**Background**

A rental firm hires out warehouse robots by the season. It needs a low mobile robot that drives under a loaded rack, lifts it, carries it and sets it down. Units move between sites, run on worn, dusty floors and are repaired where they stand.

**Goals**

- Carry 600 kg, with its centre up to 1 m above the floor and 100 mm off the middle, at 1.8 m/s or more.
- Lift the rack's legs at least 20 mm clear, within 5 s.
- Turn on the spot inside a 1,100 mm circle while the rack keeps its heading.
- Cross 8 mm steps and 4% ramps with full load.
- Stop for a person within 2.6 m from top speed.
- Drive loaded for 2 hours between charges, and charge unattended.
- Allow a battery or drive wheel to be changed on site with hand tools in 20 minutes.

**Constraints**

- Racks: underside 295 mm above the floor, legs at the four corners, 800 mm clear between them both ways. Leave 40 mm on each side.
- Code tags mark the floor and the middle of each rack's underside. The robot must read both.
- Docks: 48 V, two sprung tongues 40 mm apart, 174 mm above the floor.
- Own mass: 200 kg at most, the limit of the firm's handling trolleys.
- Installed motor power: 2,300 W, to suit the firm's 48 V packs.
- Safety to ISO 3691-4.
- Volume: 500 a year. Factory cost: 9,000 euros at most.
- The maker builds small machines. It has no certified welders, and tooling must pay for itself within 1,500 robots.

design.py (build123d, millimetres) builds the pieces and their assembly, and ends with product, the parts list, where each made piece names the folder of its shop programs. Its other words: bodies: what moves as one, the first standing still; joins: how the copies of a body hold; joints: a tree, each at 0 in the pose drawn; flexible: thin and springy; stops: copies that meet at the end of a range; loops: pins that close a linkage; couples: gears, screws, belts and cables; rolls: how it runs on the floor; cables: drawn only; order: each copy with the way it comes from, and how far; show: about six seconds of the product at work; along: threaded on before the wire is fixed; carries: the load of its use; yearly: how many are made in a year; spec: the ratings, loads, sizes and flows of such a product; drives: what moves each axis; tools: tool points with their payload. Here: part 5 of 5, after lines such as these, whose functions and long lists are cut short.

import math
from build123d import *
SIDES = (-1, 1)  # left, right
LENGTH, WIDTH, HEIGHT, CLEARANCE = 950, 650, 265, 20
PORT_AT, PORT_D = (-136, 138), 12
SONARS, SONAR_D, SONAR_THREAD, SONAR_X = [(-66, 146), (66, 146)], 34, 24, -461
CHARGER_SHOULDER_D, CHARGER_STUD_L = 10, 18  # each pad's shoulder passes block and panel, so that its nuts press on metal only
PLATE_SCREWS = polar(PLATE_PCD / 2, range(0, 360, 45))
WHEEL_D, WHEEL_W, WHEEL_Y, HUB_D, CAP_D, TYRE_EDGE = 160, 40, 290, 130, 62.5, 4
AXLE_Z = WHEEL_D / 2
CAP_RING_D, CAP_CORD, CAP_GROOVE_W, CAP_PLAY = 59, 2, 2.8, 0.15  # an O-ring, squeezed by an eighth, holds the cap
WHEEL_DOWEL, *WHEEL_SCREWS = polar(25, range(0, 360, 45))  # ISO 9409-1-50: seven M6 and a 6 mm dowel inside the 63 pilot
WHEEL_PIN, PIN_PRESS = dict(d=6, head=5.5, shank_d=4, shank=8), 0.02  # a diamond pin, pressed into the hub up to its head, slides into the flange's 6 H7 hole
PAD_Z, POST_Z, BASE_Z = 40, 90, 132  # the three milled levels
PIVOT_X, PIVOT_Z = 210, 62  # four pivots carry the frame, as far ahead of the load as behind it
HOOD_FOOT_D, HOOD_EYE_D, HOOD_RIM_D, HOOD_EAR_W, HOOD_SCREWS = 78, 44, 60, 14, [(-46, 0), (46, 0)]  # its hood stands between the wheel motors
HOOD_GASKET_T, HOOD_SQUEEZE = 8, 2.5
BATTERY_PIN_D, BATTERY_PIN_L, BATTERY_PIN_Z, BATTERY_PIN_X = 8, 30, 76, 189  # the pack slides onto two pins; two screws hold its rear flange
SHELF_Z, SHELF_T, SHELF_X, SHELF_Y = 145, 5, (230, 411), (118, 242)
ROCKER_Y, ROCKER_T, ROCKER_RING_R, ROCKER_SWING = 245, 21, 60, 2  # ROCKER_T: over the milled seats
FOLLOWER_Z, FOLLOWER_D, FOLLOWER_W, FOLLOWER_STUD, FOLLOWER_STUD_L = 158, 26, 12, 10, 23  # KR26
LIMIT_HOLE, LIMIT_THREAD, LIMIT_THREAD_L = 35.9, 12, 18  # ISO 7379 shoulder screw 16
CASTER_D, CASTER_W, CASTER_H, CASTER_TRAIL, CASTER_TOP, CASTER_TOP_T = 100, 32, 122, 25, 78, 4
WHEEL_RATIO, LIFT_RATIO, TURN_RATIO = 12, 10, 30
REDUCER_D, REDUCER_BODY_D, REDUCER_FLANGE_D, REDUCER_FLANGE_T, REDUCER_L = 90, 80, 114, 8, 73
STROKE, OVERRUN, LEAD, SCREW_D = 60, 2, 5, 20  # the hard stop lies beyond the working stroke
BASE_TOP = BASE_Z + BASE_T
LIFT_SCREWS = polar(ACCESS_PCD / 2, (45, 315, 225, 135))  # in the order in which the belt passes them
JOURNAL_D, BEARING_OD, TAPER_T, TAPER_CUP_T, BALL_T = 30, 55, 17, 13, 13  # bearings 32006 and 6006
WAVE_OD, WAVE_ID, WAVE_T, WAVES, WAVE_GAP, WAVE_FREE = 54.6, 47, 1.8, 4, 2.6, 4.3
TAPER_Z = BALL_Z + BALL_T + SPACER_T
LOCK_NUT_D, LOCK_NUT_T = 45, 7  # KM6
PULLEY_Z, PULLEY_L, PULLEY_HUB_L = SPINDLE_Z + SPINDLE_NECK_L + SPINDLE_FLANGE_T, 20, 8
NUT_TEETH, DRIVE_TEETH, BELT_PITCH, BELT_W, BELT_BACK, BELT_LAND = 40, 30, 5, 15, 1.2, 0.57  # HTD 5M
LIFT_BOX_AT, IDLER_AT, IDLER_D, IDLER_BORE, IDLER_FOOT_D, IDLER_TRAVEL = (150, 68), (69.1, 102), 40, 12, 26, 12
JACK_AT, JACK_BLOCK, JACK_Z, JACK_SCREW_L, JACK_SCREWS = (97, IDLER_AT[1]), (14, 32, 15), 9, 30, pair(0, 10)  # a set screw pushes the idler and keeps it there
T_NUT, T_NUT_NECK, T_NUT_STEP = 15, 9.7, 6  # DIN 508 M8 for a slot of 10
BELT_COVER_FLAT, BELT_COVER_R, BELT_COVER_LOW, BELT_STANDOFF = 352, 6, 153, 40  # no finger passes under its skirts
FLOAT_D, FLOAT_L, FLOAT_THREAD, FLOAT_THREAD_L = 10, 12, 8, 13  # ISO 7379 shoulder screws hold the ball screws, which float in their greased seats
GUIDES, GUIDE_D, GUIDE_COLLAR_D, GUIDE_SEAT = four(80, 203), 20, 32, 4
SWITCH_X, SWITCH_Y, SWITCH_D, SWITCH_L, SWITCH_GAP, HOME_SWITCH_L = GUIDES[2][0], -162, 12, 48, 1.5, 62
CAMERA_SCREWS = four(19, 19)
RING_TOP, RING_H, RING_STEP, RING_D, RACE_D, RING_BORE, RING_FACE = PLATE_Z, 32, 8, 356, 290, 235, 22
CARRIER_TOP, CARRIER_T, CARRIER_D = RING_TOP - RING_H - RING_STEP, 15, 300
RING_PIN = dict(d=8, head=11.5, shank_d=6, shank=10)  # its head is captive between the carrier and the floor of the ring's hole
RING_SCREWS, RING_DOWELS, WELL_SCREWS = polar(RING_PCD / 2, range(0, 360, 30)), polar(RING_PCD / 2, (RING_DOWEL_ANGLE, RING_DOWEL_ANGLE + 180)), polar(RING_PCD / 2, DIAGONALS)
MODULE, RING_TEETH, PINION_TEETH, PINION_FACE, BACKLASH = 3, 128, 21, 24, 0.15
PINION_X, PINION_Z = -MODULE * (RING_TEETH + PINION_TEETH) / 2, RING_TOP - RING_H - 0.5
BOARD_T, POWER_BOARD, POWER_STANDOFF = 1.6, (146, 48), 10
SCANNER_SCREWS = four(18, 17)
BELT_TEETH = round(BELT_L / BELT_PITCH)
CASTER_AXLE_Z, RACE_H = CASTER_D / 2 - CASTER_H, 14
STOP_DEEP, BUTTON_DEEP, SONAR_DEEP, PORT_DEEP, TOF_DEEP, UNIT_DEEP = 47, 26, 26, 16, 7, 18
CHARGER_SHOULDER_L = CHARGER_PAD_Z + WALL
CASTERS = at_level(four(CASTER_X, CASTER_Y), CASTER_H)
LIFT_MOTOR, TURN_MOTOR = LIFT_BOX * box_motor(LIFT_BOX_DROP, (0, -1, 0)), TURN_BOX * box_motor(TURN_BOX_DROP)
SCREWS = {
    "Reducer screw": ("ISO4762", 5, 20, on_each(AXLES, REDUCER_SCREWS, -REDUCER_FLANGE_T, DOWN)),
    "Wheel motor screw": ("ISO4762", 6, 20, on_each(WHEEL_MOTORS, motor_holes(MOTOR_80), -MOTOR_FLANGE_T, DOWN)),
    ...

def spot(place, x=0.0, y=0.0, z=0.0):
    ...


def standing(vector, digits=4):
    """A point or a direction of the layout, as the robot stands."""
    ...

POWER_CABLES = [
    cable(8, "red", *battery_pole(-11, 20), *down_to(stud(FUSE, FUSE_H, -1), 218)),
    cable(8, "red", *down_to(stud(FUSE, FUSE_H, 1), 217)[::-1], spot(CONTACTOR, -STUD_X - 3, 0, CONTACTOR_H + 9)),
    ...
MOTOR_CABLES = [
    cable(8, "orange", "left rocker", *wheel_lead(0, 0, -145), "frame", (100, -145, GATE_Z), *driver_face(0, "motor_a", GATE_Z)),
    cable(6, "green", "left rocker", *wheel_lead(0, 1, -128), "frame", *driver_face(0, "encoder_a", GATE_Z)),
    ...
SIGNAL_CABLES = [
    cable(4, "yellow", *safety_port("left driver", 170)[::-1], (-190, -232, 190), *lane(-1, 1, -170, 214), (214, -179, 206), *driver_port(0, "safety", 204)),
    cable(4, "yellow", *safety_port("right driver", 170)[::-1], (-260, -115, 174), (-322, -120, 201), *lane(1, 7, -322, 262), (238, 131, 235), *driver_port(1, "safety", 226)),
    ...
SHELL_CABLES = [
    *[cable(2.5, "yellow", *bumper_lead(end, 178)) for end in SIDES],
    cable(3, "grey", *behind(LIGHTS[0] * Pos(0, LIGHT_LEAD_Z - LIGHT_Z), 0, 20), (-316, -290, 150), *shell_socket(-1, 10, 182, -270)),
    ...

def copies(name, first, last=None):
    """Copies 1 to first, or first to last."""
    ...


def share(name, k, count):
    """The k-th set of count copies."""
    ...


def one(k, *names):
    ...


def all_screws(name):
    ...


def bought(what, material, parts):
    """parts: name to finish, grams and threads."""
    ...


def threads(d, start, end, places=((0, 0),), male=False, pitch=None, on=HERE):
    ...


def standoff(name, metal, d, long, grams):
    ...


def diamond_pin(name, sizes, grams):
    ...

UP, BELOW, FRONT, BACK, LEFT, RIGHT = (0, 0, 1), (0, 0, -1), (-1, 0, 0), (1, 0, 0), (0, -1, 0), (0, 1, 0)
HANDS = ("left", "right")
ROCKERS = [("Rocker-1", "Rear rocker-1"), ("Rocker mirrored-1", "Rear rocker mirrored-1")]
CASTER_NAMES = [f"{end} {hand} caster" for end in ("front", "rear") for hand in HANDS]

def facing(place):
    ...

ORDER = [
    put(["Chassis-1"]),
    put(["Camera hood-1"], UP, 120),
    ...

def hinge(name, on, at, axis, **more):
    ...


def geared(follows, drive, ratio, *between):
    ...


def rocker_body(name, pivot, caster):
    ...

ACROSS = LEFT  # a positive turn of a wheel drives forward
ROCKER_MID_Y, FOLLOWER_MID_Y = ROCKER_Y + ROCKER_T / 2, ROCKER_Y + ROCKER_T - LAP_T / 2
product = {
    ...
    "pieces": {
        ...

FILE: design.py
        **bought("self-locking shaft nut KM6, M30x1.5", "steel", {"Spindle lock nut": ("blackened steel", 43, threads(JOURNAL_D, 0, LOCK_NUT_T, pitch=1.5))}),
        **bought("radial shaft seal 40 x 58 x 7, DIN 3760", "rubber NBR", {"Spindle seal": ("black rubber", 16)}),
        **bought(f"nested wave spring washer for bearing 6006, {WAVE_OD} x {WAVE_ID} x {WAVE_T}, three turns of 0.6, free height {WAVE_FREE}, 500 N at {WAVE_GAP}", "spring steel", {"Wave spring washer": ("bright steel", 8.6)}),
        **bought("sealed cam follower KR26, stud M10x1, 11 kN static", "bearing steel", {
            "Follower stud": ("ground steel", 33, threads(FOLLOWER_STUD, -11, -FOLLOWER_STUD_L, male=True, pitch=1)), "Follower roller": ("ground steel", 29)}),
        **bought("hexagon nut DIN 934 M10x1", "steel", {"Follower nut": ("zinc steel", 11, threads(FOLLOWER_STUD, 0, 8, pitch=1))}),
        **bought("timing pulley 40-5M-15, bore 36, six holes", "aluminium 6061", {"Nut pulley": ("aluminium", 94)}),
        **bought("timing pulley 30-5M-15 with hub, keyed bore 14", "aluminium 6061", {"Drive pulley": ("aluminium", 94)}),
        "Lift belt": {"bought": f"timing belt HTD 5M, 15 wide, endless, {BELT_TEETH} teeth", "material": "rubber", "finish": "black rubber", "grams": 80, "flexible": True},
        **bought("smooth belt idler 40 x 20 with sealed ball bearings, bore 12", "steel", {"Idler sleeve": ("ground steel", 22), "Idler roller": ("bright steel", 90)}),
        **bought("flanged linear ball bush LMF20UU, 882 N", "bearing steel", {"Guide bush": ("ground steel", 180)}),
        **bought("flanged composite bush 25 x 28 x 11.5, flange 35", "mild steel strip with sintered bronze and PTFE lining", {"Pivot bush": ("tin-plated steel", 15)}),
        **bought("sealed four-point slewing ring bearing 235 x 390 x 40, 128 hardened outer teeth of module 3", "alloy steel 42CrMo4", {
            "Slewing inner ring": ("blackened steel", 5300, threads(4, RING_H, RING_H - 12, WELL_SCREWS)),
            "Slewing outer ring": ("blackened steel", 10900, threads(8, RING_H, RING_H - 24, PLATE_SCREWS))}),
        **bought("swivel castor, top plate 78 x 78, 122 high, 100 x 32 polyurethane on ball bearings, 300 kg", "zinc steel", {"Caster top": ("zinc steel", 330), "Caster fork": ("zinc steel", 330), "Caster wheel": ("#c8561e plastic", 600)}),
        **bought("lithium iron phosphate battery pack 48 V 25 Ah, 100 A peak, with protection board (BMS), thermistors and latching plug", "steel", {"Battery": ("#27496d paint", 13500), "Battery plug": ("grey plastic", 60)}),
        **bought("fuse block 58 V with a 100 A bolt-in main fuse and branch fuses of 25 A and 5 A", "PA6", {"Fuse block": ("black plastic", 110)}),
        **bought("stud fuse holder 58 V with a 2 A fuse", "PA6", {"Precharge fuse": ("black plastic", 20)}),
        **bought("sealed DC relay 60 V 40 A, normally open, with mirror contact, coil 24 V 2 W", "PA6", {"Charge relay": ("black plastic", 60)}),
        **bought("self-adhesive coded magnetic proximity switch 24 V, two reed contacts, on within 8 mm, off beyond 15 mm", "PA6", {"Dock switch": ("red plastic", 20)}),
        **bought("sealed contactor 48 V 100 A with mirror contact, coil 24 V 4 W", "PA6", {"Contactor": ("black plastic", 220)}),
        **bought("charging contact block 60 V 40 A with two copper pads on M6 studs", "PA6", {"Charging contacts": ("black plastic", 55)}),
        **bought("charging contact pad 30 x 22 on a shouldered M6 stud, 40 A", "copper", {"Charging pad": ("copper", 35, threads(6, -CHARGER_SHOULDER_L, -CHARGER_SHOULDER_L - CHARGER_STUD_L, male=True))}),
        **bought("bare ring terminal 4 to 6 mm2, M6", "copper, tinned", {"Charging lug": ("tin", 2.1)}),
        **bought("spring lock washer M6, DIN 127 B, 6.1 x 11.8 x 1.6", "zinc steel", {"Charging spring washer": ("zinc steel", 0.9)}),
        **bought("dual servo driver 48 V, 2 x 20 A, 60 A peak, 45 A supply limit, CAN, separate logic supply, two-channel safe torque off, brake outputs with release input, brake chopper", "aluminium", {"Servo driver": ("black paint", 620)}),
        **bought("aluminium-housed braking resistor 2.2 ohm 100 W, 3 kJ", "aluminium", {"Braking resistor": ("aluminium", 120)}),
        **bought("safety controller 24 V 4 W, PL e, with a safe speed and direction monitor for two sin/cos encoders, inputs for scanner, stop buttons, 8k2 edges, dock, reset and feedback, and field-select, relay and delayed outputs", "PC", {"Safety controller": ("yellow plastic", 300)}),
        **bought("keyed latching hybrid connector 60 V, 2 x 25 A and 36 signal poles, self-adhesive socket", "PA6", {"Shell socket": ("black plastic", 22), "Shell plug": ("grey plastic", 30)}),
        **bought("fanless navigation computer 24 V 25 W with Wi-Fi", "aluminium", {"Computer": ("aluminium", 750)}),
        **bought("safety laser scanner 24 V 5 W, 270 degrees, PL d, two safety outputs, 3 m protective range, four fields selected by two complementary input pairs", "PC", {"Laser scanner": ("black plastic", 280, threads(4, 0, 10, SCANNER_SCREWS))}),
        **bought("code reading camera 24 V 4 W with ring light, sealed to IP67 at its lens", "aluminium", {"Code camera": ("black paint", 130, threads(4, 0, 12, CAMERA_SCREWS))}),
        **bought(f"self-adhesive foam ring {HOOD_EYE_D} x {HOOD_RIM_D} x {HOOD_GASKET_T}", "foam", {"Hood gasket": ("black rubber", 1.3)}),

        **bought("inductive proximity switch M12 x 48, 24 V", "nickel brass", {"End switch": ("nickel", 25, threads(SWITCH_D, 0, 4 - SWITCH_L, male=True, pitch=1))}),
        **bought("inductive proximity switch M12 x 62, 24 V", "nickel brass", {"Home switch": ("nickel", 30, threads(SWITCH_D, 0, 4 - HOME_SWITCH_L, male=True, pitch=1))}),
        **bought("hex lock nut M12x1, 17 across flats, 4 high", "nickel brass", {"Switch nut": ("nickel", 4, threads(SWITCH_D, 0, 4, pitch=1))}),
        **bought("emergency stop switch for a 22 mm hole, mushroom 40, two NC contacts 24 V 3 A", "PA6", {
            "Stop button body": ("black plastic", 14, threads(22, -0.5, -13, male=True, pitch=1.5)), "Stop button head": ("red plastic", 14),
            "Stop button nut": ("grey plastic", 4, threads(22, 0, -6, pitch=1.5)), "Stop button contacts": ("grey plastic", 28)}),
        **bought("stainless momentary push button for a 16 mm hole, 24 V 3 A", "stainless steel 304", {
            "Push button": ("stainless steel", 16, threads(16, 0, -15, male=True, pitch=1)), "Push button nut": ("nickel", 2.4, threads(16, 0, 3, pitch=1))}),
        **bought("panel socket M12, 8 poles", "nickel brass", {
            "Service port": ("nickel", 14, threads(PORT_D, 0, -PORT_DEEP, male=True, pitch=1)), "Service port nut": ("nickel", 2, threads(PORT_D, 0, 2.5, pitch=1))}),
        **bought("ultrasonic sensor M24, 24 V 0.5 W", "PA6", {
            "Ultrasonic sensor": ("black plastic", 30, threads(SONAR_THREAD, 0, -SONAR_DEEP, male=True, pitch=1.5)), "Ultrasonic sensor nut": ("black plastic", 2, threads(SONAR_THREAD, 0, 4, pitch=1.5))}),
        **bought("time-of-flight sensor 24 V 1 W, self-adhesive flange", "ABS", {"Depth sensor": ("#15151a plastic", 12)}),
        **bought("touch display 3 inch, 24 V 3 W, self-adhesive bezel", "ABS", {"Touch display": ("#15151a plastic", 150)}),
        **bought("obstacle depth camera 24 V 3 W, self-adhesive bezel", "ABS", {"Rear camera": ("#15151a plastic", 90)}),
        **bought("enclosed loudspeaker 8 ohm 3 W", "ABS", {"Speaker": ("black plastic", 60)}),
        **bought("self-adhesive Wi-Fi antenna with lead", "ABS", {"Antenna": ("white plastic", 30)}),
        **bought("self-adhesive safety switch edge 11 x 7, 24 V, normally open with 8k2 end resistor, with lead", "rubber", {"Bumper": ("#2a2a2c rubber", 85)}),
        **bought("self-adhesive cable ring with snap gate, 40 x 30 inside", "PA6", {"Loom ring": ("black plastic", 6)}),
        **bought("shoulder screw 16 x 30, M12, ISO 7379, 12.9", "alloy steel 12.9", {"Shoulder screw": ("blackened steel", 97, threads(LIMIT_THREAD, -4, -LIMIT_THREAD_L, male=True))}),
        **bought("shoulder screw 10 x 12, M8, ISO 7379, 12.9", "alloy steel 12.9", {"Floating screw": ("blackened steel", 22, threads(FLOAT_THREAD, -FLOAT_D / 4, -FLOAT_THREAD_L, male=True))}),
        **bought("large or penny washer ISO7093 M6, 18 x 1.6, zinc steel", "zinc steel", {"Shaft end washer": ("zinc steel", 2.8)}),
        **bought("large washer ISO7093 M6, 18 x 1.6, brass", "brass", {"Charging washer": ("brass", 3)}),
        **bought("hardened washer DIN 6340 M10, 28 x 4", "steel", {"Stop washer": ("blackened steel", 16)}),
        **bought("heavy washer DIN 7349 M8, 21 x 4, zinc steel", "zinc steel", {"Idler cap washer": ("zinc steel", 9)}),
        **diamond_pin("Wheel dowel", WHEEL_PIN, 1.5),
        **diamond_pin("Ring diamond pin", RING_PIN, 4.9),
        **bought("T-slot nut DIN 508 M8 x 10", "steel", {"Idler nut": ("blackened steel", 13, threads(8, T_NUT_STEP, -T_NUT_STEP))}),
        **standoff("Hexagon standoff", "brass", 4, POWER_STANDOFF, 3.6),
        **standoff("Belt cover standoff", "brass", 4, BELT_STANDOFF, 14),
        **standoff("Tray standoff", "zinc steel", 6, POST_Z - PAD_Z, 33),
        **standoff("Shelf standoff", "zinc steel", 6, SHELF_Z - PAD_Z, 70),
        **{name: {"bought": size} for name, size in {
            "Follower washer": "ISO7089 M10", "Scanner washer": "ISO7089 M6", "Ring dowel": "ISO2338 8x20", "Battery pin": f"ISO2338 {BATTERY_PIN_D}x{BATTERY_PIN_L}",
            "Jack screw": f"ISO4026 M6x{JACK_SCREW_L}", "Jack nut": "ISO4035 M6", "Charging nut": "ISO4032 M6", "Clinch standoff": "STANDOFF M3x10", "Clinch nut": "CLINCH M4", "Cap O-ring": f"ORING {CAP_RING_D}x{CAP_CORD}"}.items()},
        **{name: {"bought": f"{standard} M{d}x{length}"} for name, (standard, d, length, _) in SCREWS.items()},  # all go in with medium threadlocker
    },
    "bodies": {
        "frame": ["Chassis-1"],
        **{f"{hand} rocker": [*rocker_body(ROCKERS[k - 1][0], 2 * k - 1, k), *one(k, "Wheel reducer", "Wheel motor stator", "Wheel motor brake", "Wheel motor encoder"),
                              *share("Reducer screw", k, 8), *share("Wheel motor screw", k, 4)] for k, hand in enumerate(HANDS, 1)},
        **{f"{hand} rear rocker": [*rocker_body(ROCKERS[k - 1][1], 2 * k, k + 2), *one(k, "Follower stud", "Follower washer", "Follower nut")] for k, hand in enumerate(HANDS, 1)},
        **{f"{hand} follower": one(k, "Follower roller") for k, hand in enumerate(HANDS, 1)},
        **{f"{hand} wheel": [*one(k, "Wheel reducer flange", "Wheel dowel", "Wheel hub", "Tyre", "Hub cap", "Cap O-ring"), *share("Wheel screw", k, len(WHEEL_SCREWS))] for k, hand in enumerate(HANDS, 1)},
        **{f"{hand} rotor": one(k, "Wheel motor rotor", "Wheel reducer input") for k, hand in enumerate(HANDS, 1)},
        **{name: one(k, "Caster fork") for k, name in enumerate(CASTER_NAMES, 1)},
        **{f"{name} wheel": one(k, "Caster wheel") for k, name in enumerate(CASTER_NAMES, 1)},
        **{f"nut {k}": [*one(k, "Nut spindle", "Taper bearing cone", "Bearing spacer", "Ball bearing inner ring", "Spindle lock nut", "Nut pulley", "Ball nut"), *share("Ball nut screw", k, 6)] for k in range(1, 5)},
        "drive pulley": one(1, "Lift gearbox output", "Drive pulley", "Shaft end washer", "Shaft end screw"),
        "idler": ["Idler roller-1"],
        "lift rotor": ["Small motor rotor-1", "Lift gearbox input-1"],
        "carrier": [*one(1, "Carrier", "Slewing inner ring", "Turn mount", "Turn gearbox", "Pinion guard", "Well cover", "Well pane"), *one(2, "Small motor stator", "Small motor brake", "Small motor encoder", "Code camera"),
                    *copies("Ball screw", 4), *copies("Floating screw", 4), *copies("Guide post", 4), *copies("Stop washer", 3), *one(1, "Switch target", "Ring dowel", "Ring diamond pin"), *share("Small motor screw", 2, 4), "Home switch-1", *copies("Switch nut", 5, 6),
                    *[copy for name in ("Carrier screw", "Stop washer screw", "Rack camera screw", "Ring screw", "Turn gearbox screw", "Turn mount screw", "Well screw") for copy in all_screws(name)]],
        "turntable": ["Slewing outer ring-1", "Top plate-1", "Home flag-1", *all_screws("Plate screw"), *all_screws("Flag screw")],
        "pinion": ["Turn gearbox output-1", "Pinion-1", "Shaft end washer-2", "Shaft end screw-2"],
        "turn rotor": ["Small motor rotor-2", "Turn gearbox input-1"],
    },
    "joins": [
        *[[bush, rocker, "press"] for k, rocker in enumerate(sum(ROCKERS, ()), 1) for bush in share("Pivot bush", k, 2)],
        *[[*one(k, *names), "press"] for k in range(1, 5) for names in (("Taper bearing cup", "Nut housing"), ("Spindle seal", "Nut housing"), ("Taper bearing cone", "Nut spindle"), ("Ball bearing inner ring", "Nut spindle"))],
        *[[*one(k, "Cap O-ring", name), "press"] for k in (1, 2) for name in ("Hub cap", "Wheel hub")],  # the squeezed ring holds by friction
        *[[*one(k, "Tyre", "Wheel hub"), "overmould"] for k in (1, 2)],
        *[[dowel, "Carrier-1", "press"] for dowel in one(1, "Ring dowel", "Ring diamond pin")],
        *[[*one(k, "Wheel dowel", "Wheel hub"), "press"] for k in (1, 2)],
        *[[pin, "Chassis-1", "press"] for pin in copies("Battery pin", 2)],
        *[[clinch, "Tray-1", "press"] for clinch in copies("Clinch standoff", 4) + copies("Clinch nut", 2)],
        *[[piece, host, "glue"] for host, pieces in {
            "Front rail-1": ["Skirt-1", "Fascia-1", *copies("Side panel", 2), *copies("Screw plate", 2)],
            "Rear rail-1": ["Skirt-2", "Rear band-1", *copies("Screw plate", 3, 4), *copies("Corner screw plate", 3, 4)],
            "Skirt-1": [*one(1, "Bumper", "Arch flare", "Arch flare mirrored"), *copies("Light lens", 2)],
            "Skirt-2": one(2, "Bumper", "Arch flare", "Arch flare mirrored"),
            "Fascia-1": ["Depth sensor-1", *copies("Light board", 2), *copies("Corner screw plate", 2)],
            "Side panel-1": ["Shell socket-1"],
            "Deck cover-1": ["Fascia-1", *copies("Side panel", 2)],
            "Rear band-1": ["Deck cover-2", "Rear panel-1", "Shell socket-2"],
            "Rear panel-1": ["Touch display-1", "Rear camera-1", "Dock switch-1"],
            "Well cover-1": ["Well pane-1"],
            "Camera hood-1": ["Hood gasket-1"],
            "Deck bracket-1": ["Loom ring-1"],
            "Deck bracket-2": ["Loom ring-2"],
            "Tray-1": ["Antenna-1"]}.items() for piece in pieces],
    ],
    "joints": [
        *[joint for hand, side in zip(HANDS, SIDES) for joint in (
            hinge(f"{hand} rocker", "frame", (-PIVOT_X, side * ROCKER_MID_Y, PIVOT_Z), ACROSS, range=[-ROCKER_SWING, ROCKER_SWING], holds_by="load"),  # the floor moves it, over steps and dips
            hinge(f"{hand} rear rocker", "frame", (PIVOT_X, side * ROCKER_MID_Y, PIVOT_Z), ACROSS),
            hinge(f"{hand} follower", f"{hand} rear rocker", (0, side * FOLLOWER_MID_Y, FOLLOWER_Z), ACROSS),
            hinge(f"{hand} wheel", f"{hand} rocker", (0, side * WHEEL_Y, AXLE_Z), ACROSS),
            hinge(f"{hand} rotor", f"{hand} rocker", (0, side * (ROCKER_Y - REDUCER_L), AXLE_Z), ACROSS))],
        *[joint for name, on, place in zip(CASTER_NAMES, ("left rocker", "right rocker", "left rear rocker", "right rear rocker"), CASTERS) for joint in (
            hinge(name, on, spot(place, z=-RACE_H), UP),
            hinge(f"{name} wheel", name, spot(place, CASTER_TRAIL, 0, CASTER_AXLE_Z), ACROSS))],
        {"name": "lift", "type": "slide", "on": "frame", "moves": "carrier", "at": standing((*GUIDES[0], BASE_TOP)), "axis": standing(UP), "range": [0, STROKE + OVERRUN]},
        *[hinge(f"nut {k}", "frame", (*at, TAPER_Z), UP) for k, at in enumerate(LIFT_SCREWS, 1)],
        hinge("drive pulley", "frame", (*LIFT_BOX_AT, BASE_Z), UP),
        hinge("idler", "frame", (*IDLER_AT, PULLEY_Z + PULLEY_L / 2), UP),
        hinge("lift rotor", "frame", spot(LIFT_MOTOR), facing(LIFT_MOTOR)),
        hinge("turntable", "carrier", (0, 0, RING_TOP - RING_H / 2), UP),
        hinge("pinion", "carrier", (PINION_X, 0, CARRIER_TOP), UP),
        hinge("turn rotor", "carrier", spot(TURN_MOTOR), facing(TURN_MOTOR)),
    ],
    "loops": [{"between": [f"{hand} rocker", f"{hand} follower"], "type": "slot", "at": standing((0, side * FOLLOWER_MID_Y, FOLLOWER_Z)), "axis": standing(ACROSS), "along": standing(BACK)} for hand, side in zip(HANDS, SIDES)],
    "stops": [
        *[{"joint": f"{hand} rocker", "at": way * ROCKER_SWING, "between": [ROCKERS[k - 1][0], f"Limit cushion-{k}"]} for k, hand in enumerate(HANDS, 1) for way in SIDES],
        {"joint": "lift", "at": 0, "between": one(1, "Guide post", "Guide bush")},
        {"joint": "lift", "at": STROKE + OVERRUN, "between": one(1, "Stop washer", "Guide bush")},
    ],
    "couples": [
        *[geared(f"{hand} rotor", f"{hand} wheel", WHEEL_RATIO, *one(k, "Wheel reducer input", "Wheel reducer flange")) for k, hand in enumerate(HANDS, 1)],
        geared("nut 1", "lift", -360 / LEAD, "Ball nut-1", "Ball screw-1"),  # the motor turns all four nuts, and each lifts its own screw
        *[{"follows": f"nut {k}", "drive": "nut 1", "ratio": 1, "between": [f"Nut pulley-{k}", "Nut pulley-1"], "belt": "Lift belt-1"} for k in (2, 3, 4)],
        {"follows": "drive pulley", "drive": "nut 1", "ratio": NUT_TEETH / DRIVE_TEETH, "between": ["Drive pulley-1", "Nut pulley-1"], "belt": "Lift belt-1"},
        {"follows": "idler", "drive": "nut 1", "between": ["Idler roller-1", "Nut pulley-1"], "belt": "Lift belt-1", "crossed": True},
        geared("lift rotor", "drive pulley", LIFT_RATIO, "Lift gearbox input-1", "Lift gearbox output-1"),
        {"follows": "pinion", "drive": "turntable", "ratio": -RING_TEETH / PINION_TEETH, "between": ["Pinion-1", "Slewing outer ring-1"]},
        geared("turn rotor", "pinion", TURN_RATIO, "Turn gearbox input-1", "Turn gearbox output-1"),
    ],
    "drives": [
        *[{"joint": f"{hand} wheel", "by": one(k, "Wheel motor stator", "Wheel motor rotor"), "rated": 27, "peak": 80, "speed": 1290, "brake": True} for k, hand in enumerate(HANDS, 1)],
        {"joint": "lift", "by": one(1, "Small motor stator", "Small motor rotor"), "rated": 9000, "peak": 15000, "speed": 18, "brake": True},  # the belt sets the rating
        {"joint": "turntable", "by": one(2, "Small motor stator", "Small motor rotor"), "rated": 200, "peak": 300, "speed": 90, "brake": True},  # the pinion's key sets the peak
    ],
    "tools": [{"on": "Top plate-1", "at": [0, 0, HEIGHT], "payload_kg": 600}],
    "carries": [{"on": ["Top plate-1"], "newtons": 5900}],
    "rolls": {"along": standing(FRONT), "wheels": [[f"{hand} wheel", f"Tyre-{k}"] for k, hand in enumerate(HANDS, 1)] + [[f"{name} wheel", f"Caster wheel-{k}"] for k, name in enumerate(CASTER_NAMES, 1)]},
    # Rails
    # 48 V, 25 Ah from the battery, through the 100 A fuse: the contactor feeds both servo drivers (45 A each at most; 16 mm2, then 10 mm2 to the right one).
    #   Charging branch (20 A, 4 mm2): 25 A fuse, charge relay, shell plug, plus pad. The relay is open off the dock, so the pads are dead; they lie 12 deep in their funnels.
    #   A pack too flat to start the robot is changed by hand. The 5 A fuse feeds the power board (3 A, 1 mm2).
    #   The power board charges the drivers' capacitors through a resistor before the contactor closes; that lead (1 A, 1 mm2) has a 2 A fuse, on a 10 mm2 link from the right driver's plus.
    #   The right driver's chopper burns what a full pack can't take.
    #   The upper rear button switches the pack on and off through its management board.
    #   Whatever the contactor does, each driver has 48 V, 0.6 A from the power board on its logic lead, for its processor, both encoders and the 24 V of both brakes.
    # 24 V, 3 A from the power board: computer (25 W, which feeds cameras and display), control board, and safety controller with scanner, the wheel encoders' safety outputs and the coils of contactor and charge relay.
    # 5 V, 0.5 A and 3.3 V, 0.2 A on the control board: the speaker's amplifier; microcontroller, gyro and CAN.
    # Left driver: left wheel motor (20 A, 55 A peak) and lift motor (11 A), each by an orange power and brake cable and a green encoder cable; both end switches.
    # Right driver: right wheel motor and turntable motor likewise; the latter's cables hang in loops for the stroke.
    # Safety controller (yellow cables): the scanner's two safety outputs, both contacts of each stop button and each bumper's 8k2 loop have inputs of their own.
    #   Any of them stops the drives on a ramp; then it takes their torque off on two channels, drops the contactor and watches its mirror contact, and the brakes close by their springs.
    #   A stop by button or bumper stays until the upper front button resets it. While the lower rear button is held, the wheel brakes are open and the robot can be pushed.
    #   Each wheel's safety encoder has a yellow sin/cos cable of its own to the controller's speed monitor, which selects the scanner's field by two pairs in the scanner's yellow cable.
    #   It stops the drives over 1.9 m/s, and over 0.3 m/s backwards or in a turn on the spot, where the scanner doesn't see.
    #   Every ramp is held to 0.8 m/s2, the protective stop's too: 2.3 m from the full speed of 1.8 m/s with 0.15 s of delay, inside the longest field.
    #   It closes the charge relay only while the dock switch senses the dock, both wheels stand and no stop is pressed, and it lets the robot drive only while the relay's mirror contact shows it open.
    # Control board: both drivers and the battery by CAN, the safety controller's state, home switch, lower front button, ultrasonic and depth sensors, light bars, speaker.
    # Computer (blue): the scanner's measurements, floor, rack and rear cameras, display, service port, antenna.
    "cables": POWER_CABLES + MOTOR_CABLES + SIGNAL_CABLES + SHELL_CABLES,
    "order": ORDER,
    "show": [
        {"move": {"roll": 500}, "seconds": 1.5},
        {"move": {"lift": STROKE}, "seconds": 1.5},
        {"move": {"turntable": 180}, "seconds": 2},
        {"move": {"roll": 1000}, "seconds": 1.5},
        {"move": {"lift": 0}, "seconds": 1.5},
    ],
    "spec": {"size": [WIDTH, LENGTH, HEIGHT], "grams": 172000, "volts": 48, "watts": 2300},
}
